We want our own very small servo for people who build light model aircraft, toys and pocket-size robots. It should sell in the 3.7 g class. On the scale, with its plug but without wire and loose fittings, 4.5 g is the ceiling. Plan on 500,000 a year. We're a plastics moulding shop with hand assembly: small presses, soldering irons, screwdrivers. Our presses want walls of about 1 mm, with anything thinner kept to short patches.

It drops into the usual 20.4 x 9.1 mm frame cut-out and is held by two screws 25 mm apart. Keep it within 14 mm below the mounting face, 35 mm over the mounting ends and 27 mm in total height with a horn fitted. The output needs the 3.9 mm, 20-tooth spline, so hobby-shop horns fit. Pack what a buyer needs to mount it and hook up linkages from 5 to 10 mm off the axis. The lead is 150 mm long, with the normal three-way plug for 0.64 mm pins at 2.54 mm. Buyers like to see the works, so make the case tinted and see-through.

It runs from a receiver at 3.6 to 4.8 V and may draw 300 mA at most. Pulses of 1 to 2 ms should swing it through 90 degrees. At 4.8 V I want 580 degrees a second unloaded and 58 mN m at stall, and it must carry 0.2 kg at 10 mm radius steadily. Linkages jam and people twist horns by hand, so 59 mN m at the output mustn't break anything. It'll see dust and some vibration, but no water.

The designer's answer:

**What the loads ask of a 9 mm wide box**

The steady load is 0.2 kg x 9.81 x 10 mm = 20 mN m. The jam load is three times that, 59 mN m, and it sizes the teeth, the stop and the shafts. The cut-out sets the width: 9.1 mm less two 1.05 mm walls leaves 7.0 mm for motor and wheels. I make the case 20.0 x 8.75 mm at its widest. With a 0.1 mm label on one side it still passes the opening.

**Motor upright, beside the position sensor**

A coreless motor of 6 x 10 mm fits that width with a proper seat around it. A 7 mm motor would leave no play inside 1.05 mm walls. Lying down, the motor and a 6 mm potentiometer would take 16 of the 18.3 mm of length, but the motor's shaft would then cross the output axis and need a crown gear. Upright, all axes are parallel. The motor stands from 1.15 to 11.15 mm above the bottom, which puts the mounting face at 12.0 mm.

At 4.8 V the motor gives 20,000 rpm free and 0.44 mN m stalled. Speed fixes the ratio: 20,000 x 6 / 580 = 207.

**207:1 on two shafts**

The wheels can be little over 7 mm across. Three stages that fit, 45:8, 46:10 and 20:8, reach only 65:1, so a fourth of 32:10 goes in between. Four stages in a row would not fit the length. I fold them onto two axes 4.2 mm apart: the first and third gears turn on an idler pin, the second gear and the output on the potentiometer's axis.

The module grows with the torque: 0.15, 0.15, 0.2 and 0.3 mm. The last pinion has only 8 teeth. At a pressure angle of 29 degrees, with a small outward shift, it is not undercut; at 20 degrees it would need a shift of more than half a module.

With an assumed 64% efficiency, stall is 0.44 x 207 x 0.64 = 58 mN m. The last tooth force at a jam is 59 / 3.0 mm = 20 N. Over a 2.7 mm face, with a form factor near 0.4, that is 20 / (2.7 x 0.3 x 0.4) = about 62 MPa. Acetal yields at about 65. There is no room for a clutch, so this margin is what the servo has.

The first, third and output gears are acetal. The second is PA6, which flows into its 0.34 mm hub and runs well on acetal.

**Shafts and thrust**

The idler pin is a hardened needle roller, 0.7 x 9.5 mm, pushed into the gear deck and steadied by a socket in the top case. The last mesh pushes it with 20 / cos 29° = 23 N, 1.55 mm below the upper support on a 6.9 mm span: 23 x 1.55 x 5.35 / 6.9 = 28 N mm, or about 820 MPa. Soft stainless wire would bend.

The potentiometer's 1 mm stainless shaft carries the second gear and keys the output gear by a flat. The output also runs in the top case's bore with 0.04 mm of play. A push on the horn goes through the second gear into the deck, a pull into the tower's roof, so neither loads the wiper. Each stack of gears has 0.2 mm of end play.

**Stopping a hand on the horn**

The potentiometer's track covers 200 degrees. A lug on the output meets a ledge after 170, so the wiper stays on its track. The contact is 0.85 x 0.8 mm at 2.42 mm radius: 59 / 2.42 / 0.68 = 36 MPa.

**Three shells**

Motor and potentiometer enter the deck from below, gears from above. A bucket with one lid would need a separate deck inside it, with its own fits. I use a middle case holding both seats and the deck, a top case with tabs and output bearing, and a bottom cover.

All three are tinted clear-grade ABS, injection moulded, with 0.5 degrees of draft away from the upper seam. Walls are 1.05 mm. They are hollowed where the wheels pass, and come down to 0.53 mm round the last mesh for 1.5 mm of height.

Two 1.0 x 15 mm screws run from recesses in the cover into the top case. Beside the second wheel there is no room for a threaded post, so that screw bites only above it, for about 2.0 mm; the other has about 3.4.

**Moulding gears this small**

At half a million a year, each gear gets its own three-plate tool. Pin gates tear off inside dimples 0.3 mm deep, so a stub cannot rub the next wheel. Bores, teeth and shaft centres must hold 0.01 mm, which is micro-moulding work. With centres 0.04 mm too wide the teeth still stay in contact, though by an estimated 3 to 5% of a tooth pitch.

**Horns and fittings**

Four PA6 horns, long, short, single and cross, put linkage holes between 4.4 and 11.7 mm from the axis. Their hubs end 0.2 mm above the tower's rim; the well in the tower takes narrow shop hubs with deeper sockets. Two mounting screws and a horn screw are packed loose.

**Board and lead**

A 9.1 x 7.0 x 0.6 mm FR4 board lies under the potentiometer, beside the motor. It carries the controller, an H-bridge and a resistor. The potentiometer's legs, the two motor wires and the lead are all soldered on its open underside. The lead leaves through a slot in the cover, where a tongue of the middle case squeezes its 0.8 mm wires to 0.68 mm, to keep light tugs off the solder. Motor, potentiometer, pinion, pin, screws and the lead with its plug are bought.

**Building it, and opening it again**

Press the pinion on the motor and the pin in the deck. Fit motor and potentiometer from below, then the first, second, third and output gears from above. For the output gear the shaft stands on an anvil. Grease the teeth and fit the top case. Drop the board over the potentiometer's legs, solder, lay in the lead, fit the cover, drive both screws and stick on the label. The label crosses the lower seam, so it has to be peeled off to reach the board. The gears are reached by undoing the two screws and lifting the top case; the output gear must then be pulled off its shaft before any other gear comes out.

**Check against the brief**

- **Cut-out and screws:** met; 20.0 x 8.85 mm with label, in 20.4 x 9.1, holes 25 mm apart.
- **Room:** met; 12.0 mm below the mounting face, 31.0 mm over the tabs, 24.7 mm high with horn and its screw, against 14, 35 and 27.
- **Plug, lead, linkage radii and see-through case:** met; three sockets at 2.54 mm, 150 mm of lead, holes at 4.4 to 11.7 mm for the 5 to 10 asked, tinted clear ABS.
- **Spline:** met for horns whose hub enters the 5.7 mm well, and for wider hubs with sockets less than 2.0 mm deep. The spline stands 2.0 mm above the tower's rim, so that a wide horn with a 1.8 mm deep socket, like ours, seats on the spline's end and clears the rim by 0.2 mm. On a spline 1.0 mm shorter a wider hub would rest on the rim and grip only 1.0 mm, and its screw would then clamp it to the rim and lock the output. Wide shop horns with sockets deeper than 2.0 mm still touch the rim, so their depth must be checked before the output gear's tool is cut.
- **Swing:** met by design; 90 degrees commanded inside 170 between stops.
- **Speed:** 20,000 x 6 / 207 = 580 degrees a second; not met yet. That is without drag from the train, which can only lower it, so the motor needs a faster winding with no less torque.
- **Stall torque:** 58 mN m if the train reaches 64%; to be tested. Below that, the motor must be stronger too.
- **Steady load:** torque met by calculation; it takes a third of stall, and at 3.6 V stall is still about 44 mN m. The motor's heat over long holds is to be tested, and so is the creep of the teeth at about 21 MPa.
- **Current:** 4.8 / 24 ohm = 200 mA stalled, within the limit. A plain reversal at full speed could briefly draw up to twice that, which is over it. So the controller first brakes the motor to a standstill by shorting it through the H-bridge, and only then drives it the other way; the motor then takes no more than 200 mA from the supply, but reversals get a little slower. The current in reversals is to be tested.
- **Jam at 59 mN m:** not yet shown, and to be tested. Acetal teeth are just under yield, and so is the nylon gear at an estimated 44 MPa, without allowance for notches. A notch factor of 1.05 uses up the acetal's margin, so the roots must be worked out with notches and the last two meshes widened; 2.3 mm of height is free.
- **Mass:** ceiling not yet shown; the budget is 4.0 g with the plug, against 4.5 g. Adding up the pieces gives nearer 3.9 g than 3.7 g for the bare servo, or about 4.2 g with the plug. That is still under the ceiling, but by only 7% on estimated weights, and the 3.7 g class has to be confirmed on the scale. For that class 0.2 g must come out of the shells, or the client must agree to 3.9 g; this is open.
- **Dust and vibration:** there are no seals, and the lower rim is stepped only round the motor's end; both are to be tested. If dust gets in, the label must run right round the seam.
- **Volume:** suits moulding, but the 0.01 mm centres, the 0.53 mm walls and the first gear's 0.25 mm hub are the tooling risks, to be settled by trial shots. The hours of hand assembly have yet to be worked out.

design.py (build123d, millimetres) builds the pieces and their assembly, and ends with product, the parts list, where each made piece names the folder of its shop programs. Its other words: bodies: what moves as one, the first standing still; joins: how the copies of a body hold; joints: a tree, each at 0 in the pose drawn; couples: gears, screws, belts and cables; cables: drawn only; order: each copy with the way it comes from, and how far; show: about six seconds of the product at work; beside: lies by the product; yearly: how many are made in a year; spec: the ratings, loads, sizes and flows of such a product; drives: what moves each axis; tools: tool points with their payload.

FILE: design.py
"""3.7 g sub-micro analog servo, with its lead, four horns and three loose screws.

The servo's pieces are drawn upright: X along the case toward the lead, Y across it, Z along the output axis
from the outside of the bottom cover."""
import math

from build123d import *


# Case outside
LENGTH, WIDTH, HEIGHT = 20.0, 8.75, 23.0  # the height is to the spline's end, so that wide horns clear the tower
CORNER_R = 1.0
DRAFT = 0.5  # all three shells narrow away from the upper seam
LOWER_SEAM, UPPER_SEAM, SHOULDER = 4.7, 12.0, 16.7
EDGE_R, SEAM_BREAK = 0.3, 0.08
TOWER_R, TOWER_TOP = 3.9, 21.0
HUMP_R, HUMP_TOP = 2.2, 19.3
PIN_CAP_R, PIN_CAP_TOP = 1.0, 19.9  # boss on the hump for the idler pin's end
TAB_SPAN, TAB_W, TAB_T, TAB_R = 31.0, 8.55, 1.05, 4.0
MOUNT_PITCH, MOUNT_HOLE_D = 25.0, 1.8
LABEL_L, LABEL_W, LABEL_R, LABEL_T, LABEL_Z = 14.8, 9.8, 0.5, 0.1, 6.3

# Case inside; the shells are of tinted clear-grade ABS
WALL = 1.05
POST_R, TOP_POST_R, INSIDE_R = 1.4, 1.1, 0.5  # posts round the screws
RIM_STEP, RIM_H, RIM_PLAY, RIM_TAPER = 0.5, 0.4, 0.05, 15  # stepped rims, their play a side and their lead-in
SEAT_FOOT, DECK_TOP = 8.1, 12.35  # gear deck, and the seats of motor and potentiometer under it
DECK_SUNK = 11.15  # the deck is sunk under the first wheel, to the motor's face
WHEEL_GAP = 0.15  # the walls are hollowed where the wheels pass
TOWER_ROOF, HUMP_BORE_R = 19.2, 1.65
WELL_R, WELL_FLOOR = 2.9, 20.0  # takes a narrow hub with a deep socket
PROP_D, PROP_Y = 1.1, 2.6  # two props of the cover hold the potentiometer in its seat
GROOVE_W, GROOVE_DEPTH = 1.6, 0.45  # in the cover's floor, for the motor's tags and wires

# Fits, on the diameter. Teeth, splines, bores and shaft centres are micro-moulded to 0.01, the gears' lengths to 0.02,
# the heights of thrust faces and seats to 0.03, the rest to 0.1
LEAD_IN = 0.2
END_PLAY = 0.2  # of each stack of two gears; 0.1 to 0.3 at the limits
RUN_PLAY, JOURNAL_PLAY, SEAT_PLAY = 0.02, 0.04, 0.1
MOTOR_PRESS = 0.05  # the cover's floor keeps the motor from backing out
PIN_PRESS = 0.005  # a push fit; the pin is captive between two blind holes
HORN_PRESS = 0.02  # a horn pushes on by thumb and stays
CRUSH_R, CRUSH, CRUSH_ANGLES = 0.15, 0.04, (90, 150, 210, 270)  # crush ribs grip the potentiometer's shaft, two of them on its flat
DIMPLE_D, DIMPLE_DEPTH, GATE_R, GATE_ANGLES = 0.7, 0.3, 2.1, (60, 180, 300)  # a gear's gates tear off in dimples, outside its thrust face; their stubs stay sunk, clear of the next wheel

# Screws: thread, length under the head, head diameter, head height
CASE_SCREW = (1.0, 15.0, 1.8, 0.55)  # thread, length and flat end
MOUNT_SCREW = (1.7, 5.0, 3.1, 1.1)
HORN_SCREW = (1.4, 4.0, 2.6, 0.9)
CASE_PITCH, MOUNT_THREAD_PITCH, HORN_PITCH = 0.25, 0.6, 0.5
SCREW_RECESS_R, SCREW_SEAT = 1.1, CASE_SCREW[3]
SCREW_CLEAR_D, SCREW_PILOT_D, SCREW_PILOT_END = 1.1, 0.8, SCREW_SEAT + CASE_SCREW[1] + 0.5
SCREW_INSET = 1.38
CORNER_X, CORNER_Y = LENGTH / 2 - SCREW_INSET, WIDTH / 2 - SCREW_INSET
SCREW_SPOTS = [(CORNER_X, -CORNER_Y), (-CORNER_X, CORNER_Y)]

# Gear train, 207:1; each stage is module, pinion teeth, wheel teeth, pressure angle and profile shift
# At stall the teeth bend with at most 63 MPa in acetal and 44 in nylon, at the steady load with a third of that.
# Every mesh stays in contact when the plays and tolerances open its centres by 0.04.
STAGE_1 = (0.15, 8, 45, 20, 0.5)
STAGE_2 = (0.15, 10, 46, 25, 0.25)
STAGE_3 = (0.2, 10, 32, 25, 0.45)
STAGE_4 = (0.3, 8, 20, 29, 0.3)
BACKLASH, ROOT_GAP, TIP_CUT = 0.05, 0.2, 0.16  # in modules: each gear's backlash, room under the tips, and what the pinions' tips are shortened by
OUTPUT_X = 5.5
PIN_X = OUTPUT_X - STAGE_4[0] * (STAGE_4[1] + STAGE_4[2]) / 2
MOTOR_X = PIN_X - STAGE_1[0] * (STAGE_1[1] + STAGE_1[2]) / 2
GEAR_1_FACE, GEAR_2_FACE, GEAR_3_FACE, OUTPUT_FACE = 0.8, 0.8, 1.8, 2.7
GEAR_1_Z = DECK_SUNK + WHEEL_GAP
GEAR_2_Z = GEAR_1_Z + GEAR_1_FACE + END_PLAY
GEAR_3_Z = GEAR_2_Z + GEAR_2_FACE + END_PLAY
OUTPUT_Z = GEAR_3_Z + GEAR_3_FACE + END_PLAY
TRAIN_TOP = OUTPUT_Z + OUTPUT_FACE
HUMP_ROOF = TRAIN_TOP + END_PLAY
PINION_Z, PINION_FACE, PINION_BORE, PINION_ROOM_R = DECK_SUNK + 0.1, 1.0, 0.69, 1.2
PIN_D, PIN_L, PIN_Z = 0.7, 9.5, 9.7
PIN_BOSS_R, COLLAR_R = 0.9, 1.6
TRAVEL, STOP_TRAVEL = 90, 170  # commanded, and between the stops

# Output with the 3.9 mm, 20-tooth spline of sub-micro servos
SPLINE_D, SPLINE_ROOT_D, SPLINE_TEETH = 3.9, 3.55, 20
JOURNAL_D = 3.95
OUTPUT_PILOT_D, OUTPUT_PILOT_DEPTH = 1.1, 3.8
LUG_R, LUG_ANGLE, LUG_GAP = 2.85, 30, 0.1  # it meets the ledge on 0.85 x 0.8: 35 MPa at stall
OUTPUT_CORING = (1.2, 1.8, 1.3)  # inner radius, outer radius, depth
SOCKET_ROUND = 0.7  # the socket's mouth bears on the full shaft, below its flat

# Coreless motor 0610 and potentiometer
MOTOR_D, MOTOR_L, MOTOR_SHAFT_D = 6.0, 10.0, 0.7
MOTOR_Z = DECK_SUNK - MOTOR_L
MOTOR_TAG_Y, MOTOR_TAG_H = 2.2, 0.3
POT_D, POT_H, POT_FLAT, POT_Z = 6.0, 2.4, 2.6, 7.8
POT_SHAFT_D, POT_SHAFT_FLAT, POT_SHAFT_TOP = 1.0, 0.3, 17.5
POT_CARRIER, POT_FLOAT = (2.0, 0.8), 0.3  # the wiper's carrier, radius and height, and its room above and below
POT_LEG, POT_LEG_X, POT_LEG_PITCH, POT_LEG_L = (0.25, 0.4), 2.15, 1.27, 3.5  # three legs, soldered through the board

# Board, measured like the case; it lies in a pocket of the middle case, on the cover's rim
BOARD_FROM, BOARD_TO, BOARD_W, BOARD_T = -0.45, 8.65, 7.0, 0.6
SCREW_NOTCH_R, MOTOR_NOTCH_R, PROP_NOTCH_R, LEG_HOLE_D = 0.9, (MOTOR_D + SEAT_PLAY) / 2, PROP_D / 2 + 0.15, 0.7
PAD_PITCH, LEAD_PAD_X, MOTOR_PAD = 1.2, 4.2, (3.45, 2.55)

# Lead and plug (JR type: three sockets for 0.64 square pins at 2.54)
WIRE_D, INNER_WIRE_D = 0.8, 0.3
PINCH = 0.68  # the tongue squeezes the lead's insulation by 15%
SLOT_W, SLOT_Z, SLOT_RISE, TONGUE_T = 2.6, 0.65, 20, 1.1
PLUG_L, PLUG_W, PLUG_T, PLUG_PITCH = 13.0, 7.9, 2.6, 2.54
PLUG_CELL, PLUG_NOSE, PLUG_GRIP, PLUG_BEVEL = 1.9, 0.8, 4.8, 0.85
PLUG_MOUTH = 1.2  # the three cells open into one mouth for the ribbon
PLUG_WINDOW, PLUG_LATCH = (5.2, 10.0), (1.3, 3.0)  # from and to; width and length

# Horns
HUB_D, HUB_H, TALL_HUB_H, ARM_T = 5.5, 3.2, 3.5, 0.9
SOCKET_DEPTH, HORN_WEB, HORN_HOLE_D, HORN_RECESS_D = 1.8, 0.8, 1.5, 3.0
LINK_HOLE_D, LINK_PITCH, LINK_FIRST = 0.8, 2.0, 4.0  # linkage holes
HORN_REACH = 10.0  # the radius at which servos are rated

UP = (Align.CENTER, Align.CENTER, Align.MIN)
SLOPE = math.tan(math.radians(DRAFT))


def level(z):
    return Plane.XY.offset(z)


def polar(r, angle):
    return r * math.cos(math.radians(angle)), r * math.sin(math.radians(angle))


def narrowing(z):
    """How far the outside stands in from the case's largest section, at height z."""
    return abs(z - UPPER_SEAM) * SLOPE


def case_outline(inset):
    with BuildSketch() as outline:
        RectangleRounded(LENGTH - 2 * inset, WIDTH - 2 * inset, CORNER_R - inset)
    return outline.sketch


def room_outline(inset, post_r):
    """The inside of a shell, with a post round each screw."""
    with BuildSketch() as outline:
        Rectangle(LENGTH - 2 * inset, WIDTH - 2 * inset)
        with Locations(SCREW_SPOTS):
            Circle(post_r, mode=Mode.SUBTRACT)
        offset(amount=-INSIDE_R)
        offset(amount=INSIDE_R)
    return outline.sketch


def rim_outline(play):
    """The step that locates the cover on the middle case; it runs round the motor's end, up to the board."""
    with BuildSketch() as outline:
        add(room_outline(narrowing(LOWER_SEAM) + WALL - RIM_STEP + play, POST_R + play))
        with Locations((BOARD_FROM - LEAD_IN - 2 * play, 0)):
            Rectangle(LENGTH, WIDTH, align=(Align.MIN, Align.CENTER), mode=Mode.SUBTRACT)
    return outline.sketch


def board_outline(play=0.0):
    with BuildSketch() as outline:
        with Locations(((BOARD_FROM + BOARD_TO) / 2, 0)):
            Rectangle(BOARD_TO - BOARD_FROM + 2 * play, BOARD_W + 2 * play)
    return outline.sketch


def dimples():
    with BuildSketch() as outline:
        with Locations([polar(GATE_R, angle) for angle in GATE_ANGLES]):
            Circle(DIMPLE_D / 2)
    return outline.sketch


def sector(r0, r1, middle, angle):
    with BuildSketch() as outline:
        with BuildLine():
            outer = CenterArc((0, 0), r1, middle - angle / 2, angle)
            inner = CenterArc((0, 0), r0, middle - angle / 2, angle)
            Line(inner @ 0, outer @ 0)
            Line(inner @ 1, outer @ 1)
        make_face()
    return outline.sketch


def flatted(d, flat):
    """A round with a flat on its +X side."""
    with BuildSketch() as outline:
        Circle(d / 2)
        with Locations((flat, 0)):
            Rectangle(d, d, align=(Align.MIN, Align.CENTER), mode=Mode.SUBTRACT)
    return outline.sketch


def involute_teeth(module, teeth, pressure_angle, shift, tip_r, root_r, first):
    """A spur gear's outline with fully rounded roots, and a tooth at the angle `first`."""
    alpha = math.radians(pressure_angle)
    base_r = module * teeth / 2 * math.cos(alpha)
    foot_r = max(base_r, root_r + 0.3 * module)
    at_base = (math.pi / 2 + 2 * shift * math.tan(alpha) - BACKLASH) / teeth + math.tan(alpha) - alpha
    radii = [foot_r + (tip_r - foot_r) * part for part in (0, 0.4, 1)]
    flank = [(r, math.degrees(at_base - math.tan(math.acos(base_r / r)) + math.acos(base_r / r))) for r in radii]
    foot, crest, step = flank[0][1], flank[-1][1], 360 / teeth
    with BuildSketch() as outline:
        with BuildLine():
            for at in (first + k * step for k in range(teeth)):
                ThreePointArc([polar(r, at - half) for r, half in flank])
                ThreePointArc([polar(tip_r, at + half) for half in (-crest, 0, crest)])
                ThreePointArc([polar(r, at + half) for r, half in flank])
                ThreePointArc(polar(foot_r, at + foot), polar(root_r, at + step / 2), polar(foot_r, at + step - foot))
        make_face()
    return outline.sketch


def pinion_tip(stage):
    module, teeth, _, _, shift = stage
    return module * (teeth / 2 + 1 + shift - TIP_CUT)


def wheel_tip(stage):
    module, _, teeth, _, shift = stage
    return module * (teeth / 2 + 1 - shift)


def root_under(stage, mating_tip):
    module, pinion, wheel, _, _ = stage
    return module * ((pinion + wheel) / 2 - ROOT_GAP) - mating_tip


def pinion_teeth(stage, toward):
    module, teeth, _, pressure_angle, shift = stage
    return involute_teeth(module, teeth, pressure_angle, shift, pinion_tip(stage), root_under(stage, wheel_tip(stage)), toward)


def wheel_teeth(stage, toward):
    module, _, teeth, pressure_angle, shift = stage
    return involute_teeth(module, teeth, pressure_angle, -shift, wheel_tip(stage), root_under(stage, pinion_tip(stage)), toward + 180 / teeth)


def serration(play=0.0):
    """The 3.9 mm, 20-tooth output spline."""
    step, tip_r, root_r = 360 / SPLINE_TEETH, (SPLINE_D + play) / 2, (SPLINE_ROOT_D + play) / 2
    tooth = [(root_r, -0.4), (tip_r, -0.1), (tip_r, 0.1), (root_r, 0.4)]
    with BuildSketch() as outline:
        Polygon([polar(r, (k + part) * step) for k in range(SPLINE_TEETH) for r, part in tooth], align=None)
    return outline.sketch


def edges_at(part, z):
    return part.edges().filter_by(Plane.XY).filter_by_position(Axis.Z, z - 0.001, z + 0.001)


def lead_plane(above):
    """A plane parallel to the sloping floor of the lead's slot."""
    return Plane(Pos(LENGTH / 2, 0, SLOT_Z) * Rot(Y=SLOT_RISE)).offset(above)


def lead_slot():
    """The lead's way through the cover's end wall, open to the rim."""
    with BuildPart() as slot:
        with BuildSketch(level(LOWER_SEAM)):
            with Locations((LENGTH / 2 - 0.5, 0)):
                Rectangle(2, SLOT_W)
        extrude(amount=-LOWER_SEAM, taper=DRAFT)
        split(bisect_by=lead_plane(0), keep=Keep.TOP)
    return slot.part


def deck_recess():
    """Room in the deck for the first wheel and the motor's pinion, open to the output's bore."""
    with BuildSketch() as outline:
        with Locations((PIN_X, 0)):
            Circle(wheel_tip(STAGE_1) + WHEEL_GAP)
            Rectangle(OUTPUT_X - PIN_X, 0.7 * POT_SHAFT_D, align=(Align.MIN, Align.CENTER))
        with Locations((MOTOR_X, 0)):
            Circle(PINION_ROOM_R)
    return outline.sketch


def make_bottom_cover():
    inside = narrowing(LOWER_SEAM) + WALL
    with BuildPart() as cover:
        extrude(level(LOWER_SEAM) * case_outline(narrowing(LOWER_SEAM)), -LOWER_SEAM, taper=DRAFT)
        fillet(edges_at(cover, 0), EDGE_R)
        chamfer(edges_at(cover, LOWER_SEAM), SEAM_BREAK)
        extrude(level(LOWER_SEAM) * room_outline(inside, POST_R), WALL - LOWER_SEAM, taper=DRAFT, mode=Mode.SUBTRACT)
        fillet(edges_at(cover, WALL), EDGE_R)
        extrude(level(LOWER_SEAM) * rim_outline(0), -RIM_H - SEAT_PLAY, mode=Mode.SUBTRACT)
        # grooves for the motor's tags and wires
        with BuildSketch(level(WALL)):
            with Locations((MOTOR_X + 1.2, 0)):
                with GridLocations(0, 2 * MOTOR_TAG_Y - 0.2, 1, 2):
                    SlotOverall(4.8, GROOVE_W)
        extrude(amount=-GROOVE_DEPTH, taper=10, mode=Mode.SUBTRACT)
        # props under the potentiometer, each on a rib of its wall; they also lead the cover in
        with BuildSketch(level(WALL)):
            with GridLocations(0, 2 * PROP_Y + PROP_D / 2, 1, 2):
                with Locations((OUTPUT_X, 0)):
                    SlotOverall(1.6 * PROP_D, 1.1 * PROP_D, rotation=90)
        extrude(amount=LOWER_SEAM - WALL, taper=DRAFT)
        with Locations((OUTPUT_X, PROP_Y, LOWER_SEAM), (OUTPUT_X, -PROP_Y, LOWER_SEAM)):
            Cone(PROP_D / 2, PROP_D / 2 - (POT_Z - LOWER_SEAM) * SLOPE, POT_Z - LOWER_SEAM, align=UP)
        chamfer(edges_at(cover, POT_Z), LEAD_IN / 2)
        add(lead_slot(), mode=Mode.SUBTRACT)
        # screw holes, and open corner recesses for the heads
        with BuildSketch():
            with Locations([(x + math.copysign(SCREW_RECESS_R, x), y + math.copysign(SCREW_RECESS_R, y)) for x, y in SCREW_SPOTS]):
                RectangleRounded(4 * SCREW_RECESS_R, 4 * SCREW_RECESS_R, SCREW_RECESS_R)
        extrude(amount=SCREW_SEAT, mode=Mode.SUBTRACT)
        with Locations(SCREW_SPOTS):
            Cylinder(SCREW_CLEAR_D / 2, LOWER_SEAM, align=UP, mode=Mode.SUBTRACT)
    return cover.part


def make_middle_case():
    inside, rim_end, tongue_root = narrowing(LOWER_SEAM) + WALL, LOWER_SEAM - RIM_H, LOWER_SEAM + 2 * SEAM_BREAK
    seat_inside = inside + (SEAT_FOOT - rim_end) * SLOPE
    with BuildPart() as case:
        extrude(level(UPPER_SEAM) * case_outline(0), LOWER_SEAM - UPPER_SEAM, taper=DRAFT)
        chamfer(edges_at(case, LOWER_SEAM), SEAM_BREAK)
        # the deck, raised beside the wheels, locates the top case; the lip locates the cover
        with BuildSketch(level(UPPER_SEAM)):
            add(room_outline(WALL + RIM_PLAY, TOP_POST_R + RIM_PLAY))
            add(deck_recess(), mode=Mode.SUBTRACT)
            with Locations(((PIN_X + OUTPUT_X) / 2, 0)):
                SlotCenterToCenter(OUTPUT_X - PIN_X, 2 * (wheel_tip(STAGE_2) + WHEEL_GAP), mode=Mode.SUBTRACT)
            offset(amount=-EDGE_R)
            offset(amount=EDGE_R)
        extrude(amount=DECK_TOP - UPPER_SEAM, taper=5)
        extrude(level(LOWER_SEAM) * rim_outline(RIM_PLAY), -RIM_H, taper=RIM_TAPER)
        extrude(level(rim_end) * room_outline(inside, POST_R), SEAT_FOOT - rim_end, taper=DRAFT, mode=Mode.SUBTRACT)
        # the board's pocket narrows from a lead-in to the seat's play
        pocket_depth = BOARD_T + SEAT_PLAY
        extrude(level(LOWER_SEAM) * board_outline(LEAD_IN), pocket_depth, taper=math.degrees(math.atan((LEAD_IN - SEAT_PLAY) / pocket_depth)), mode=Mode.SUBTRACT)
        # tongue that closes the cover's slot and pinches the lead
        with BuildSketch(level(tongue_root)):
            with Locations((LENGTH / 2 - narrowing(tongue_root), 0)):
                Rectangle(TONGUE_T, SLOT_W - 2 * RIM_PLAY, align=(Align.MAX, Align.CENTER))
        extrude(amount=SLOT_Z - tongue_root, taper=DRAFT)
        with Locations(lead_plane(PINCH)):
            Box(4, WIDTH, 2, align=(Align.CENTER, Align.CENTER, Align.MAX), mode=Mode.SUBTRACT)
        chamfer(case.faces().sort_by(Axis.Z)[0].edges().sort_by(SortBy.LENGTH)[:2], LEAD_IN)
        # corings round the two seats
        with BuildSketch(level(SEAT_FOOT), mode=Mode.PRIVATE) as corings:
            add(room_outline(seat_inside + 0.05, POST_R + 0.1))
            with Locations((MOTOR_X, 0), (OUTPUT_X, 0)):
                Circle(MOTOR_D / 2 + WALL, mode=Mode.SUBTRACT)
            with Locations((PIN_X, 0)):
                Rectangle(4, 2 * WALL, mode=Mode.SUBTRACT)
            with Locations((OUTPUT_X, 0)):
                Rectangle(LENGTH, WIDTH, align=(Align.MIN, Align.CENTER), mode=Mode.SUBTRACT)
            offset(amount=-0.4)
            offset(amount=0.4)
        for coring in corings.sketch.faces():
            top = DECK_SUNK if coring.center().X < MOTOR_X else POT_Z + POT_H
            extrude(coring, top - SEAT_FOOT, taper=2 * DRAFT, mode=Mode.SUBTRACT)
        fillet(edges_at(case, DECK_SUNK) + edges_at(case, POT_Z + POT_H), EDGE_R)
        # motor seat; it opens into the deck's recess
        with Locations((MOTOR_X, 0, SEAT_FOOT)):
            Cylinder((MOTOR_D - MOTOR_PRESS) / 2, MOTOR_Z + MOTOR_L - SEAT_FOOT, align=UP, mode=Mode.SUBTRACT)
            Cone(MOTOR_D / 2 + 0.8 * LEAD_IN, MOTOR_D / 2 - LEAD_IN, 4 * LEAD_IN, align=UP, mode=Mode.SUBTRACT)
        # potentiometer seat, keyed by its flat, and the way to it past the screw's post
        extrude(Pos(OUTPUT_X, 0, SEAT_FOOT) * flatted(POT_D + 1.6 * LEAD_IN, POT_FLAT + LEAD_IN), LOWER_SEAM - SEAT_FOOT, taper=-DRAFT, mode=Mode.SUBTRACT)
        extrude(Pos(OUTPUT_X, 0, SEAT_FOOT) * flatted(POT_D + SEAT_PLAY, POT_FLAT + SEAT_PLAY / 2), POT_Z + POT_H - SEAT_FOOT, mode=Mode.SUBTRACT)
        extrude(Pos(OUTPUT_X, 0, SEAT_FOOT) * flatted(POT_D + 1.6 * LEAD_IN, POT_FLAT + LEAD_IN), 2 * LEAD_IN, taper=26, mode=Mode.SUBTRACT)
        # collar that carries the second gear, the output on top of it and their shaft; the first wheel's recess cuts it open
        with Locations((OUTPUT_X, 0, UPPER_SEAM)):
            Cylinder(COLLAR_R, GEAR_2_Z - UPPER_SEAM, align=UP)
        extrude(level(DECK_SUNK) * deck_recess(), GEAR_2_Z - DECK_SUNK, mode=Mode.SUBTRACT)
        with Locations((OUTPUT_X, 0, POT_Z + POT_H)):
            Cylinder((POT_SHAFT_D + RUN_PLAY) / 2, GEAR_2_Z - POT_Z - POT_H, align=UP, mode=Mode.SUBTRACT)
            Cone(POT_SHAFT_D / 2 + LEAD_IN, POT_SHAFT_D / 2, LEAD_IN, align=UP, mode=Mode.SUBTRACT)
        # thrust boss of the first gear, with the pin's socket
        with Locations((PIN_X, 0, DECK_SUNK)):
            Cylinder(PIN_BOSS_R, GEAR_1_Z - DECK_SUNK, align=UP)
        with Locations((PIN_X, 0, GEAR_1_Z)):
            CounterSinkHole((PIN_D - PIN_PRESS) / 2, PIN_D / 2 + LEAD_IN / 2, GEAR_1_Z - PIN_Z, 60)
        with Locations(SCREW_SPOTS):
            Cylinder(SCREW_CLEAR_D / 2, DECK_TOP, align=UP, mode=Mode.SUBTRACT)
    return case.part


def make_top_case():
    ceiling, post_foot, bearing_r = SHOULDER - WALL, GEAR_3_Z + WHEEL_GAP, (JOURNAL_D + JOURNAL_PLAY) / 2
    with BuildPart() as case:
        extrude(level(UPPER_SEAM) * case_outline(0), SHOULDER - UPPER_SEAM, taper=DRAFT)
        fillet(edges_at(case, SHOULDER), EDGE_R / 2)
        # mounting tabs
        with BuildSketch(level(UPPER_SEAM)):
            RectangleRounded(TAB_SPAN, TAB_W, TAB_R)
            with GridLocations(MOUNT_PITCH, 0, 2, 1):
                Circle(MOUNT_HOLE_D / 2, mode=Mode.SUBTRACT)
        extrude(amount=TAB_T)
        # idler hump with its cap, and output tower with its well
        for x, r, top in (PIN_X, HUMP_R, HUMP_TOP), (PIN_X, PIN_CAP_R, PIN_CAP_TOP), (OUTPUT_X, TOWER_R, TOWER_TOP):
            with BuildSketch(level(SHOULDER)):
                with Locations((x, 0)):
                    Circle(r)
            extrude(amount=top - SHOULDER, taper=DRAFT)
            fillet(edges_at(case, top), EDGE_R)
        fillet([edge for edge in edges_at(case, SHOULDER).filter_by(GeomType.CIRCLE) if edge.radius > CORNER_R], EDGE_R)
        with BuildSketch(level(TOWER_TOP)):
            with Locations((OUTPUT_X, 0)):
                Circle(WELL_R)
        extrude(amount=WELL_FLOOR - TOWER_TOP, taper=3, mode=Mode.SUBTRACT)
        # gear room; the ledge left under the tower's roof stops the output's lug
        extrude(level(UPPER_SEAM) * room_outline(WALL, TOP_POST_R), ceiling - UPPER_SEAM, taper=DRAFT, mode=Mode.SUBTRACT)
        fillet(edges_at(case, ceiling), EDGE_R)
        for x, stage, top in (PIN_X, STAGE_1, GEAR_2_Z + WHEEL_GAP), (OUTPUT_X, STAGE_2, post_foot), (PIN_X, STAGE_3, ceiling), (OUTPUT_X, STAGE_4, HUMP_ROOF):
            with Locations((x, 0, UPPER_SEAM)):
                Cone(wheel_tip(stage) + WHEEL_GAP + narrowing(top), wheel_tip(stage) + WHEEL_GAP, top - UPPER_SEAM, align=UP, mode=Mode.SUBTRACT)
        with BuildSketch(level(UPPER_SEAM)):  # the screw beside the second wheel passes it free, and bites above it
            SlotCenterPoint(((OUTPUT_X + CORNER_X) / 2, -CORNER_Y / 2), SCREW_SPOTS[0], SCREW_CLEAR_D)
        extrude(amount=post_foot - UPPER_SEAM, mode=Mode.SUBTRACT)
        with BuildSketch(level(HUMP_ROOF)):
            with Locations((PIN_X, 0)):
                Circle(HUMP_BORE_R)
        extrude(amount=GEAR_3_Z - HUMP_ROOF, taper=-DRAFT, mode=Mode.SUBTRACT)
        extrude(Pos(OUTPUT_X, 0, HUMP_ROOF) * sector(SPLINE_ROOT_D / 2, LUG_R + LUG_GAP, 0, STOP_TRAVEL + LUG_ANGLE), TOWER_ROOF - HUMP_ROOF, mode=Mode.SUBTRACT)
        # output bearing, which runs on down the ledge; pin socket and screw pilots
        with Locations((OUTPUT_X, 0, HUMP_ROOF)):
            Cylinder(bearing_r, WELL_FLOOR - HUMP_ROOF, align=UP, mode=Mode.SUBTRACT)
            Cone(bearing_r + LEAD_IN / 2, bearing_r - LEAD_IN / 2, 2 * LEAD_IN, align=UP, mode=Mode.SUBTRACT)
        with Locations(Plane((PIN_X, 0, HUMP_ROOF), z_dir=(0, 0, -1))):
            CounterSinkHole((PIN_D + RUN_PLAY) / 2, PIN_D / 2 + LEAD_IN / 2, PIN_Z + PIN_L + SEAT_PLAY - HUMP_ROOF, 60)
        for (x, y), z in zip(SCREW_SPOTS, (post_foot, UPPER_SEAM)):
            with Locations(Plane((x, y, z), z_dir=(0, 0, -1))):
                CounterSinkHole(SCREW_PILOT_D / 2, SCREW_PILOT_D / 2 + LEAD_IN / 2, SCREW_PILOT_END - z, 60)
    return case.part


def make_label():
    with BuildPart() as label:
        with BuildSketch():
            RectangleRounded(LABEL_L, LABEL_W, LABEL_R)
        extrude(amount=LABEL_T)
    return label.part


def compound_gear(wheel, face, pinion, height, shaft_d):
    with BuildPart() as gear:
        extrude(wheel, face)
        extrude(level(face) * pinion, height - face)
        with Locations(Plane.YX):
            CounterSinkHole((shaft_d + RUN_PLAY) / 2, shaft_d / 2 + LEAD_IN, height, 90)
        extrude(dimples(), DIMPLE_DEPTH, mode=Mode.SUBTRACT)
    return gear.part


def make_first_gear():
    return compound_gear(wheel_teeth(STAGE_1, 180), GEAR_1_FACE, pinion_teeth(STAGE_2, 0), GEAR_3_Z - GEAR_1_Z, PIN_D)


def make_second_gear():
    return compound_gear(wheel_teeth(STAGE_2, 180), GEAR_2_FACE, pinion_teeth(STAGE_3, 180), OUTPUT_Z - GEAR_2_Z, POT_SHAFT_D)


def make_third_gear():
    return compound_gear(wheel_teeth(STAGE_3, 0), GEAR_3_FACE, pinion_teeth(STAGE_4, 0), TRAIN_TOP - GEAR_3_Z, PIN_D)


def make_output_gear():
    """A push on it goes through the second gear into the deck, a pull into the tower; neither reaches the potentiometer."""
    lug_top, spline, top = (z - OUTPUT_Z for z in (TOWER_ROOF - END_PLAY, WELL_FLOOR, HEIGHT))
    with BuildPart() as gear:
        extrude(wheel_teeth(STAGE_4, 180), OUTPUT_FACE)
        Cylinder(JOURNAL_D / 2, spline, align=UP)
        extrude(sector(SPLINE_ROOT_D / 2, LUG_R, 0, LUG_ANGLE), lug_top)  # stop lug; it stands on the teeth that never mesh
        extrude(level(spline) * serration(), top - spline)
        with BuildSketch(Plane.XZ):  # lead-in for the horn
            with Locations((SPLINE_D / 2, top)):
                Polygon((-0.3, 0), (0.1, 0), (0.1, -0.4), align=None)
        revolve(axis=Axis.Z, mode=Mode.SUBTRACT)
        with BuildSketch():
            Circle(OUTPUT_CORING[1])
            Circle(OUTPUT_CORING[0], mode=Mode.SUBTRACT)
        extrude(amount=OUTPUT_CORING[2], mode=Mode.SUBTRACT)
        extrude(dimples(), DIMPLE_DEPTH, mode=Mode.SUBTRACT)
        # socket for the potentiometer shaft's flat, and pilot of the horn screw
        with BuildSketch():
            add(flatted(POT_SHAFT_D + RUN_PLAY, POT_SHAFT_FLAT + RUN_PLAY / 2))
            with Locations([(POT_SHAFT_FLAT + CRUSH_R - CRUSH, side * POT_SHAFT_D / 4) for side in (-1, 1)]
                           + [polar(POT_SHAFT_D / 2 + CRUSH_R - CRUSH, angle) for angle in CRUSH_ANGLES]):
                Circle(CRUSH_R, mode=Mode.SUBTRACT)
        extrude(amount=POT_SHAFT_TOP + END_PLAY - OUTPUT_Z, mode=Mode.SUBTRACT)
        with BuildSketch(Plane.XZ):  # round mouth, with a lead-in to it and another to the flat
            mouth_r = POT_SHAFT_D / 2 + RUN_PLAY
            Polygon((0, 0), (mouth_r + LEAD_IN / 2, 0), (mouth_r, LEAD_IN / 2), (mouth_r, SOCKET_ROUND), (0, SOCKET_ROUND + mouth_r), align=None)
        revolve(axis=Axis.Z, mode=Mode.SUBTRACT)
        with Locations((0, 0, top)):
            CounterSinkHole(OUTPUT_PILOT_D / 2, HORN_HOLE_D / 2, OUTPUT_PILOT_DEPTH, 60)
    return gear.part


def make_motor_pinion():
    with BuildPart() as pinion:
        extrude(pinion_teeth(STAGE_1, 0), PINION_FACE)
        Cylinder(PINION_BORE / 2, PINION_FACE, align=UP, mode=Mode.SUBTRACT)
    return pinion.part


def make_idler_pin():
    with BuildPart() as pin:
        Cylinder(PIN_D / 2, PIN_L, align=UP)
        chamfer(pin.edges().filter_by(GeomType.CIRCLE), 0.1)
    return pin.part


def make_motor_can():
    """Steel can with its inner magnet, brush cap and two solder tags."""
    with BuildPart() as can:
        Cylinder(MOTOR_D / 2, MOTOR_L, align=UP)
        fillet(edges_at(can, MOTOR_L), EDGE_R)
        with BuildSketch(Plane.XZ):  # room of the coil, round the magnet
            Polygon((0, 1.0), (2.6, 1.0), (2.6, 9.5), (1.9, 9.5), (1.9, 2.8), (0, 2.8), align=None)
        revolve(axis=Axis.Z, mode=Mode.SUBTRACT)
        with Locations((0, 0, 0.3)):
            Cylinder((MOTOR_SHAFT_D + RUN_PLAY) / 2, MOTOR_L, align=UP, mode=Mode.SUBTRACT)
        with Locations((0, MOTOR_TAG_Y, -MOTOR_TAG_H), (0, -MOTOR_TAG_Y, -MOTOR_TAG_H)):
            Box(0.25, 0.6, MOTOR_TAG_H, align=UP)
    return can.part


def make_motor_rotor():
    """Shaft, commutator and hollow copper cup."""
    shaft_r, tip = MOTOR_SHAFT_D / 2, PINION_Z + PINION_FACE - MOTOR_Z
    with BuildPart() as rotor:
        with BuildSketch(Plane.XZ):
            Polygon((0, 0.35), (shaft_r, 0.35), (shaft_r, 1.05), (0.7, 1.05), (0.7, 2.0), (2.45, 2.0), (2.45, 9.2), (2.05, 9.2),
                    (2.05, 2.5), (0.7, 2.5), (0.7, 2.75), (shaft_r, 2.75), (shaft_r, tip), (0, tip), align=None)
        revolve(axis=Axis.Z)
        chamfer(edges_at(rotor, tip), 0.08)
    return rotor.part


def make_potentiometer():
    room_h = POT_CARRIER[1] + 2 * POT_FLOAT
    with BuildPart() as body:
        extrude(flatted(POT_D, POT_FLAT), POT_H)
        chamfer(edges_at(body, POT_H), LEAD_IN)
        with Locations((0, 0, POT_H / 2)):
            Cylinder(POT_CARRIER[0] + 0.1, room_h, mode=Mode.SUBTRACT)
        Cylinder((POT_SHAFT_D + 2 * RUN_PLAY) / 2, POT_H, align=UP, mode=Mode.SUBTRACT)
        with Locations((POT_LEG_X, 0, -POT_LEG_L)):
            with GridLocations(0, POT_LEG_PITCH, 1, 3):
                Box(*POT_LEG, POT_LEG_L, align=UP)
    return body.part


def make_potentiometer_shaft():
    """Stainless shaft with the wiper's carrier, and a flat for the output gear."""
    with BuildPart() as shaft:
        Cylinder(POT_SHAFT_D / 2, OUTPUT_Z + SOCKET_ROUND - SEAT_PLAY - POT_Z, align=UP)
        extrude(flatted(POT_SHAFT_D, POT_SHAFT_FLAT), POT_SHAFT_TOP - POT_Z)
        chamfer(edges_at(shaft, POT_SHAFT_TOP - POT_Z), 0.08)
        with Locations((0, 0, POT_H / 2)):
            Cylinder(*POT_CARRIER)
    return shaft.part


def make_board():
    with BuildPart() as board:
        with BuildSketch():
            add(board_outline())
            with Locations(SCREW_SPOTS[0]):
                Circle(SCREW_NOTCH_R, mode=Mode.SUBTRACT)
            with Locations((MOTOR_X, 0)):
                Circle(MOTOR_NOTCH_R, mode=Mode.SUBTRACT)
            with Locations((OUTPUT_X, BOARD_W / 2), (OUTPUT_X, -BOARD_W / 2)):
                SlotCenterToCenter(BOARD_W - 2 * PROP_Y, 2 * PROP_NOTCH_R, rotation=90, mode=Mode.SUBTRACT)
            with Locations((OUTPUT_X + POT_LEG_X, 0)):
                with GridLocations(0, POT_LEG_PITCH, 1, 3):
                    Circle(LEG_HOLE_D / 2, mode=Mode.SUBTRACT)
        extrude(amount=BOARD_T)
    return board.part


def horn(arms, reach, root_r, tip_r, hub_h=HUB_H):
    """A splined hub with arms at the given angles; reach is the radius of the outer linkage hole."""
    lean = math.degrees(math.acos((root_r - tip_r) / reach))
    (root_x, root_y), (tip_x, tip_y) = polar(root_r, lean), polar(tip_r, lean)
    holes = [reach - k * LINK_PITCH for k in range(int((reach - LINK_FIRST) / LINK_PITCH) + 1)]
    with BuildPart() as part:
        with BuildSketch():
            Circle(root_r)
            with Locations([Rot(Z=angle) for angle in arms]):
                Polygon((root_x, -root_y), (reach + tip_x, -tip_y), (reach + tip_x, tip_y), (root_x, root_y), align=None)
            with Locations([polar(reach, angle) for angle in arms]):
                Circle(tip_r)
            with Locations([polar(r, angle) for angle in arms for r in holes]):
                Circle(LINK_HOLE_D / 2, mode=Mode.SUBTRACT)
        extrude(amount=ARM_T)
        with BuildSketch():
            Circle(HUB_D / 2)
        extrude(amount=hub_h, taper=DRAFT)
        fillet(edges_at(part, hub_h), LEAD_IN)
        extrude(level(hub_h) * serration(-HORN_PRESS), -SOCKET_DEPTH, mode=Mode.SUBTRACT)
        with Locations((0, 0, hub_h - 0.35)):
            Cone(SPLINE_ROOT_D / 2 - 0.05, SPLINE_D / 2 + 0.12, 0.35, align=UP, mode=Mode.SUBTRACT)
        with Locations(Plane.YX):
            CounterBoreHole(HORN_HOLE_D / 2, HORN_RECESS_D / 2, hub_h - SOCKET_DEPTH - HORN_WEB, hub_h)
    return part.part


def make_long_horn():
    return horn((0, 180), reach=11.7, root_r=2.65, tip_r=1.4)


def make_short_horn():
    return horn((0, 180), reach=6.9, root_r=1.9, tip_r=1.55)


def make_single_horn():
    return horn((0,), reach=5.2, root_r=1.5, tip_r=1.35, hub_h=TALL_HUB_H)


def make_cross_horn():
    return horn((0, 90, 180, 270), reach=6.4, root_r=1.7, tip_r=1.5)


def pan_screw(d, length, head_d, head_h, pitch=None, pointed=True):
    """A cross-recessed pan-head tapping screw, pointed or with a flat end; with a pitch its thread is drawn."""
    tip_r, tip_l = (0.1 * d, 0.6 * d) if pointed else (0.4 * d, 0.1 * d)
    with BuildPart() as screw:
        with BuildSketch(Plane.XZ):
            Polygon((0, 0), (0, -length), (tip_r, -length), (d / 2, tip_l - length), (d / 2, 0), align=None)
        revolve(axis=Axis.Z)
        if pitch:
            with BuildSketch(Plane.XZ, mode=Mode.PRIVATE) as groove:
                Polygon((0.35 * d, -0.2 * pitch), (0.52 * d, -0.45 * pitch), (0.52 * d, 0.45 * pitch), (0.35 * d, 0.2 * pitch), align=None)
            one_turn = sweep(groove.sketch, Edge.make_helix(pitch, pitch, d / 2), is_frenet=True, mode=Mode.PRIVATE)
            for k in range(math.ceil(length / pitch)):
                add(Pos(Z=-(k + 1.6) * pitch) * Rot(Z=40) * one_turn, mode=Mode.SUBTRACT)
        Cylinder(head_d / 2, head_h, align=UP)
        fillet(edges_at(screw, head_h), 0.65 * head_h)
        with BuildSketch(Plane.XZ, mode=Mode.PRIVATE) as wing:
            Polygon((-0.3 * head_d, head_h), (-0.08 * head_d, 0.2 * head_h), (0.08 * head_d, 0.2 * head_h), (0.3 * head_d, head_h), align=None)
        for angle in (0, 90):
            extrude(Rot(Z=angle) * wing.sketch, 0.08 * head_d, both=True, mode=Mode.SUBTRACT)
    return screw.part


def make_case_screw():
    return pan_screw(*CASE_SCREW, pointed=False)


def make_mounting_screw():
    return pan_screw(*MOUNT_SCREW, MOUNT_THREAD_PITCH)


def make_horn_screw():
    return pan_screw(*HORN_SCREW, HORN_PITCH)


def make_plug():
    """X runs from the wires' end to the nose; the latches are on top."""
    with BuildPart() as plug:
        Box(PLUG_L, PLUG_W, PLUG_T, align=(Align.MIN, Align.CENTER, Align.CENTER))
        with BuildSketch(Plane.YZ.offset(PLUG_GRIP)):  # the two bevels that polarise it
            with Locations((PLUG_W / 2, -PLUG_T / 2), (-PLUG_W / 2, -PLUG_T / 2)):
                Rectangle(PLUG_BEVEL, PLUG_BEVEL, rotation=45)
        extrude(amount=PLUG_L, mode=Mode.SUBTRACT)
        with BuildSketch(Plane.YZ):
            with GridLocations(PLUG_PITCH, 0, 3, 1):
                Rectangle(PLUG_CELL, PLUG_CELL)
        extrude(amount=PLUG_L - PLUG_NOSE, mode=Mode.SUBTRACT)
        with BuildSketch(Plane.YZ):
            Rectangle(2 * PLUG_PITCH + PLUG_CELL, PLUG_CELL)
        extrude(amount=PLUG_MOUTH, mode=Mode.SUBTRACT)
        with BuildSketch(Plane.YZ.offset(PLUG_L)):
            with GridLocations(PLUG_PITCH, 0, 3, 1):
                Rectangle(1.4, 1.4)
        extrude(amount=-PLUG_NOSE, taper=20, mode=Mode.SUBTRACT)
        with BuildSketch(level(PLUG_T / 2)):  # one window across the three cells, with a latch for each
            with Locations((PLUG_WINDOW[0], 0)):
                Rectangle(PLUG_WINDOW[1] - PLUG_WINDOW[0], 2 * PLUG_PITCH + PLUG_CELL, align=(Align.MIN, Align.CENTER))
                with GridLocations(0, PLUG_PITCH, 1, 3):
                    Rectangle(PLUG_LATCH[1], PLUG_LATCH[0], align=(Align.MIN, Align.CENTER), mode=Mode.SUBTRACT)
        extrude(amount=-0.6, mode=Mode.SUBTRACT)
    return plug.part


def make_plug_contact():
    """Crimp barrel and socket box, which stands in front of the plug's latch."""
    box_x = PLUG_WINDOW[0] + PLUG_LATCH[1]
    with BuildPart() as contact:
        with BuildSketch(Plane.YZ.offset(2)):
            Circle(0.65)
            Circle(WIRE_D / 2 + 0.02, mode=Mode.SUBTRACT)
        extrude(amount=box_x - 2)
        with BuildSketch(Plane.YZ.offset(box_x)):
            RectangleRounded(PLUG_CELL, PLUG_CELL, 0.3)
            Rectangle(0.64, 0.64, mode=Mode.SUBTRACT)
        extrude(amount=PLUG_L - PLUG_NOSE - box_x)
    return contact.part


SERVO = Location((0, 0, WIDTH / 2), (-90, 0, 0))
LABEL = SERVO * Pos(0, narrowing(LABEL_Z) - WIDTH / 2, LABEL_Z) * Rot(X=90 + DRAFT)
LONG_HORN, SHORT_HORN = Location((2.8, -8.6, 0)), Location((-1.2, -18.7, 0))
SINGLE_HORN, CROSS_HORN = Location((15.5, -18.2, 0), -3), Location((34.0, -12.9, 0), 2)
MOUNT_SCREW_SPOTS, HORN_SCREW_SPOT = [(52.7, 13.3, 4), (53.0, -1.0, 0)], (52.8, -14.2, 7)
PLUG_YAW, PLUG_DIP, PLUG_ROLL = 63, 22, -14.5
PLUG = Pos(35.4, 8.7, 6.85) * Rot(Z=PLUG_YAW) * Rot(Y=PLUG_DIP) * Rot(X=PLUG_ROLL)


def lying(screw, x, y, heading):
    d, length, head_d, _ = screw
    tilt = math.atan((head_d - d) / 2 / (length - 0.6 * d))
    return Pos(x, y, head_d / 2 * math.cos(tilt)) * Rot(Z=heading) * Rot(X=math.degrees(tilt) - 90)


def point(place, *xyz):
    return list((place * Pos(*xyz)).position)


def way(place, *xyz):
    return list((Vector(point(place, *xyz)) - place.position).normalized())


COIL = [(13.5, -0.3, 4.0), (16.5, -1.0, 3.2), (19.6, -0.7, 2.5), (22.6, 1.0, 1.7), (25.0, 3.3, 1.3), (25.3, 6.1, 1.2), (22.7, 8.4, 1.6),
        (18.3, 8.9, 3.4), (15.7, 6.7, 5.8), (15.4, 3.8, 7.6), (16.8, 0.9, 8.3), (19.8, -0.7, 7.4), (23.1, 0.6, 4.9), (25.7, 3.6, 2.7),
        (26.8, 6.9, 1.4), (25.7, 9.8, 1.2), (21.7, 12.3, 2.3), (18.0, 11.2, 4.8), (16.5, 8.2, 7.3), (16.9, 5.3, 8.8), (18.5, 3.0, 9.3),
        (21.9, 1.7, 8.3), (25.4, 3.0, 5.6), (27.6, 6.3, 3.0), (28.1, 9.4, 1.6), (26.4, 12.6, 1.4), (22.7, 14.4, 2.9), (19.0, 13.9, 5.6),
        (17.3, 11.1, 8.3), (17.7, 8.1, 9.9), (19.7, 5.3, 10.4), (23.2, 3.9, 9.4), (26.6, 4.2, 7.8), (30.0, 4.8, 7.1), (33.0, 5.9, 7.3)]
COIL_AXIS = Vector(0.45, 0.5, 0.75)
TWIST = [0.3, 0.7, 1]


def lead_wire(side, finish):
    """One wire from its pad to its contact; side is 1 for ground, 0 for supply, -1 for signal."""
    slot = SERVO * lead_plane(PINCH / 2).location
    inside = [["case", point(SERVO, LEAD_PAD_X, -side * PAD_PITCH, LOWER_SEAM - WIRE_D / 2), way(SERVO, 1, 0, -0.6)],
              *(["case", point(slot, x, -side * WIRE_D, 0), way(slot, 1, 0, 0)] for x in (-1.5, 0))]
    plug = [["case", point(PLUG, x, -side * PLUG_PITCH, 0), way(PLUG, 1, 0, 0)] for x in (0.5, 3)]
    line = [Vector(p) for p in (slot.position, *COIL, PLUG.position)]
    coil = []
    for before, here, after, twist in zip(line, line[1:], line[2:], [0] * (len(COIL) - len(TWIST)) + TWIST):
        along = ((here - before).normalized() + (after - here).normalized()).normalized()
        lie = COIL_AXIS * (1 - twist) + Vector(way(PLUG, 0, -1, 0)) * twist
        across = (lie - along * lie.dot(along)).normalized() * (1 + twist ** 4 / 2)
        coil.append(["case", list(here + across * side * WIRE_D), list(along)])
    return {"d": WIRE_D, "finish": finish, "through": inside + coil + plug}


def motor_wire(side, finish):
    height = MOTOR_Z - MOTOR_TAG_H + INNER_WIRE_D / 4
    return {"d": INNER_WIRE_D, "finish": finish, "through": [
        ["case", point(SERVO, MOTOR_X + 0.15, side * MOTOR_TAG_Y, height), way(SERVO, 1, 0, 0)],
        ["case", point(SERVO, -0.6, side * MOTOR_TAG_Y, height), way(SERVO, 1, 0, 0)],
        ["case", point(SERVO, MOTOR_PAD[0], side * MOTOR_PAD[1], LOWER_SEAM - INNER_WIRE_D / 2), way(SERVO, 1, 0, 0.6)]]}

if __name__ == "__main__":
    case_screw, mounting_screw, contact = make_case_screw(), make_mounting_screw(), make_plug_contact()
    assembly = Compound(children=[
        SERVO * make_middle_case(),  # Middle case-1
        SERVO * make_top_case(),  # Top case-1
        SERVO * make_bottom_cover(),  # Bottom cover-1
        *[SERVO * Pos(x, y, SCREW_SEAT) * Rot(X=180) * Rot(Z=20) * case_screw for x, y in SCREW_SPOTS],  # Case screw
        LABEL * make_label(),  # Label-1
        SERVO * Pos(MOTOR_X, 0, MOTOR_Z) * make_motor_can(),  # Motor can-1
        SERVO * Pos(MOTOR_X, 0, MOTOR_Z) * make_motor_rotor(),  # Motor rotor-1
        SERVO * Pos(MOTOR_X, 0, PINION_Z) * make_motor_pinion(),  # Motor pinion-1
        SERVO * Pos(PIN_X, 0, PIN_Z) * make_idler_pin(),  # Idler pin-1
        SERVO * Pos(PIN_X, 0, GEAR_1_Z) * make_first_gear(),  # First gear-1
        SERVO * Pos(OUTPUT_X, 0, GEAR_2_Z) * make_second_gear(),  # Second gear-1
        SERVO * Pos(PIN_X, 0, GEAR_3_Z) * make_third_gear(),  # Third gear-1
        SERVO * Pos(OUTPUT_X, 0, OUTPUT_Z) * make_output_gear(),  # Output gear-1
        SERVO * Pos(OUTPUT_X, 0, POT_Z) * make_potentiometer(),  # Potentiometer-1
        SERVO * Pos(OUTPUT_X, 0, POT_Z) * make_potentiometer_shaft(),  # Potentiometer shaft-1
        SERVO * Pos(0, 0, LOWER_SEAM) * make_board(),  # Control board-1
        PLUG * make_plug(),  # Plug-1
        *[PLUG * Pos(0, side * PLUG_PITCH, 0) * contact for side in (-1, 0, 1)],  # Plug contact
        LONG_HORN * make_long_horn(),  # Long horn-1
        SHORT_HORN * make_short_horn(),  # Short horn-1
        SINGLE_HORN * make_single_horn(),  # Single horn-1
        CROSS_HORN * make_cross_horn(),  # Cross horn-1
        *[lying(MOUNT_SCREW, *spot) * mounting_screw for spot in MOUNT_SCREW_SPOTS],  # Mounting screw
        lying(HORN_SCREW, *HORN_SCREW_SPOT) * make_horn_screw(),  # Horn screw-1
    ])

BLUE, WHITE = "clear #1f6fd0 plastic", "#ececf0 plastic"
MOTOR = "coreless DC motor 0610, 4.8 V, 24 ohm, 20000 rpm, 0.44 mN m stall, 0.7 shaft"
POTENTIOMETER = "servo potentiometer 5 kohm linear, 6 mm, 200 degrees, solder legs, 1 mm stainless shaft"
SERVO_PLUG = "servo lead 150 mm, 32 AWG, with JR plug, 3 crimp sockets at 2.54 mm"
AXIS = way(SERVO, 0, 0, 1)
ABOVE, BELOW = AXIS, way(SERVO, 0, 0, -1)
KIT = ["Long horn-1", "Short horn-1", "Single horn-1", "Cross horn-1", "Mounting screw-1", "Mounting screw-2", "Horn screw-1"]


def moulded(folder, material, finish):
    return {"folder": folder, "material": material, "finish": finish}


def hinge(name, x, z, **more):
    return {"name": name, "type": "hinge", "on": "case", "moves": name, "at": point(SERVO, x, 0, z), "axis": AXIS, **more}


def mesh(follows, drive, stage, pinion, wheel):
    return {"follows": follows, "drive": drive, "ratio": -stage[2] / stage[1], "between": [pinion, wheel]}


product = {
    "name": "3.7 g sub-micro analog servo",
    "yearly": 500000,
    "pieces": {
        "Middle case": moulded("middle_case", "ABS", BLUE),
        "Top case": moulded("top_case", "ABS", BLUE),
        "Bottom cover": moulded("bottom_cover", "ABS", BLUE),
        "Label": {"folder": "label", "material": "PET", "finish": "#e4e2e2 plastic"},
        "First gear": moulded("first_gear", "acetal (POM)", WHITE),
        "Second gear": moulded("second_gear", "PA6", WHITE),  # nylon fills its thin hub and runs well on acetal; sizes are those after conditioning
        "Third gear": moulded("third_gear", "acetal (POM)", WHITE),
        "Output gear": moulded("output_gear", "acetal (POM)", WHITE),
        "Control board": {"folder": "control_board", "material": "FR4", "finish": "green plastic"},
        "Long horn": moulded("long_horn", "PA6", WHITE),
        "Short horn": moulded("short_horn", "PA6", WHITE),
        "Single horn": moulded("single_horn", "PA6", WHITE),
        "Cross horn": moulded("cross_horn", "PA6", WHITE),
        "Motor can": {"bought": MOTOR, "material": "steel", "finish": "nickel steel", "grams": 1.0},
        "Motor rotor": {"bought": MOTOR, "material": "copper", "finish": "copper", "grams": 0.25},
        "Motor pinion": {"bought": "stock motor pinion, module 0.15, 8 teeth, for a 0.7 shaft", "material": "brass", "finish": "brass", "grams": 0.01},
        "Potentiometer": {"bought": POTENTIOMETER, "material": "PBT-GF30", "finish": "black plastic", "grams": 0.2},
        "Potentiometer shaft": {"bought": POTENTIOMETER, "material": "stainless steel 420", "finish": "steel", "grams": 0.1},
        "Idler pin": {"bought": "needle roller 0.7 x 9.5, hardened and ground", "material": "bearing steel 100Cr6", "finish": "steel", "grams": 0.03},
        "Case screw": {"bought": "pan-head tapping screw 1.0 x 15, flat end, cross recess", "material": "steel", "finish": "nickel steel", "grams": 0.09,
                       "threads": [{"male": True, "d": CASE_SCREW[0], "pitch": -CASE_PITCH, "from": [0, 0, 4 - CASE_SCREW[1]], "to": [0, 0, -CASE_SCREW[1]]}]},
        "Mounting screw": {"bought": "pan-head tapping screw 1.7 x 5, cross recess", "material": "steel", "finish": "blackened steel", "grams": 0.11},
        "Horn screw": {"bought": "pan-head tapping screw 1.4 x 4, cross recess", "material": "steel", "finish": "blackened steel", "grams": 0.06},
        "Plug": {"bought": SERVO_PLUG, "material": "PA6", "finish": "black plastic", "grams": 0.14},
        "Plug contact": {"bought": SERVO_PLUG, "material": "phosphor bronze", "finish": "gold", "grams": 0.06},
    },
    "bodies": {
        "case": ["Middle case-1"],
        "output": ["Output gear-1", "Potentiometer shaft-1"],
        "third gear": ["Third gear-1"],
        "second gear": ["Second gear-1"],
        "first gear": ["First gear-1"],
        "rotor": ["Motor rotor-1", "Motor pinion-1"],
    },
    "joins": [
        ["Motor can-1", "Middle case-1", "press"],
        ["Potentiometer-1", "Middle case-1", "glue"],  # keyed by its flat, and propped by the cover
        ["Potentiometer-1", "Control board-1", "solder"],
        ["Idler pin-1", "Middle case-1", "press"],
        ["Motor pinion-1", "Motor rotor-1", "press"],
        ["Output gear-1", "Potentiometer shaft-1", "press"],  # on crush ribs, keyed by the flat, and captive under the tower's roof
        ["Label-1", "Middle case-1", "glue"],
        ["Label-1", "Bottom cover-1", "glue"],
    ],
    "joints": [
        hinge("output", OUTPUT_X, TOWER_ROOF, range=[-TRAVEL / 2, TRAVEL / 2]),  # pulses of 1 to 2 ms; the lug stops it at half of STOP_TRAVEL
        hinge("third gear", PIN_X, GEAR_3_Z),
        hinge("second gear", OUTPUT_X, GEAR_2_Z),  # it runs free on the potentiometer's shaft, not on the case itself
        hinge("first gear", PIN_X, GEAR_1_Z),
        hinge("rotor", MOTOR_X, MOTOR_Z + MOTOR_L),
    ],
    # The motor drives the output; the train is listed from the output back
    "couples": [
        mesh("third gear", "output", STAGE_4, "Third gear-1", "Output gear-1"),
        mesh("second gear", "third gear", STAGE_3, "Second gear-1", "Third gear-1"),
        mesh("first gear", "second gear", STAGE_2, "First gear-1", "Second gear-1"),
        mesh("rotor", "first gear", STAGE_1, "Motor pinion-1", "First gear-1"),
    ],
    # Stall: 0.44 mN m x 207 x 0.64 = 58 mN m, about a third of it steady. Free: 20000 rpm / 207 = 0.10 s for 60 degrees.
    "drives": [{"joint": "output", "by": ["Motor can-1", "Motor rotor-1"], "rated": 0.02, "peak": 0.058, "speed": 580, "brake": False}],
    "tools": [{"on": "Output gear-1", "at": point(SERVO, OUTPUT_X + HORN_REACH, 0, HEIGHT), "payload_kg": 0.2}],
    # Supply: 3.6 to 4.8 V, 0.3 A at most, from the receiver by the red and black wires to J1; the white wire brings the pulse through R1 to the controller U1.
    # Motor: 0.2 A stalled, from the H-bridge U2 (1.8 A) by J2 and two wires. Before a reversal U1 shorts it through U2 until it stands.
    # Potentiometer: 1 mA from the supply, and its wiper to U1, by its own three legs in the board (RV1).
    # There is no brake or stop button: the receiver stops the servo by ending the pulses or the supply.
    "cables": [
        lead_wire(1, "black plastic"), lead_wire(0, "#c0281e plastic"), lead_wire(-1, "white plastic"),
        motor_wire(1, "#c0281e plastic"), motor_wire(-1, "blue plastic"),
    ],
    "order": [
        {"group": "motor", "steps": [
            {"put": ["Motor can-1", "Motor rotor-1"]},
            {"put": ["Motor pinion-1"], "from": ABOVE, "travel": 3}]},
        {"put": ["Middle case-1"]},
        {"put": ["Idler pin-1"], "from": ABOVE, "travel": 5},
        {"put": ["@motor"], "from": BELOW, "travel": 15},
        {"put": ["Potentiometer-1", "Potentiometer shaft-1"], "from": BELOW, "travel": 18},
        {"put": ["First gear-1"], "from": ABOVE, "travel": 8},
        {"put": ["Second gear-1"], "from": ABOVE, "travel": 8},
        {"put": ["Third gear-1"], "from": ABOVE, "travel": 8},
        {"put": ["Output gear-1"], "from": ABOVE, "travel": 8},  # the shaft is set to neutral and stands on an anvil; then the teeth are greased
        {"put": ["Top case-1"], "from": ABOVE, "travel": 12},
        # The board drops over the potentiometer's legs into its pocket. Legs, motor wires and lead are then soldered on its open underside.
        {"put": ["Control board-1"], "from": BELOW, "travel": 6},
        {"put": ["Plug-1", "Plug contact-1", "Plug contact-2", "Plug contact-3"], "from": [0, 0, 1], "travel": 10},
        {"put": ["Bottom cover-1"], "from": BELOW, "travel": 6},
        {"put": ["Case screw-1", "Case screw-2"], "from": BELOW, "travel": 16},
        {"put": ["Label-1"], "from": [0, 0, 1], "travel": 5},
        {"put": KIT, "from": [0, 0, 1], "travel": 10},
    ],
    "show": [
        {"move": {"output": TRAVEL / 2}, "seconds": 1.2},
        {"move": {"output": -TRAVEL / 2}, "seconds": 2},
        {"move": {"output": TRAVEL / 4}, "seconds": 1.6},
        {"move": {"output": 0}, "seconds": 1.2},
    ],
    "beside": KIT,
    "spec": {"grams": 4.0, "volts": 4.8, "watts": 1.0, "loads": [{"joint": "output", "newton_metres": 0.059}]},
}
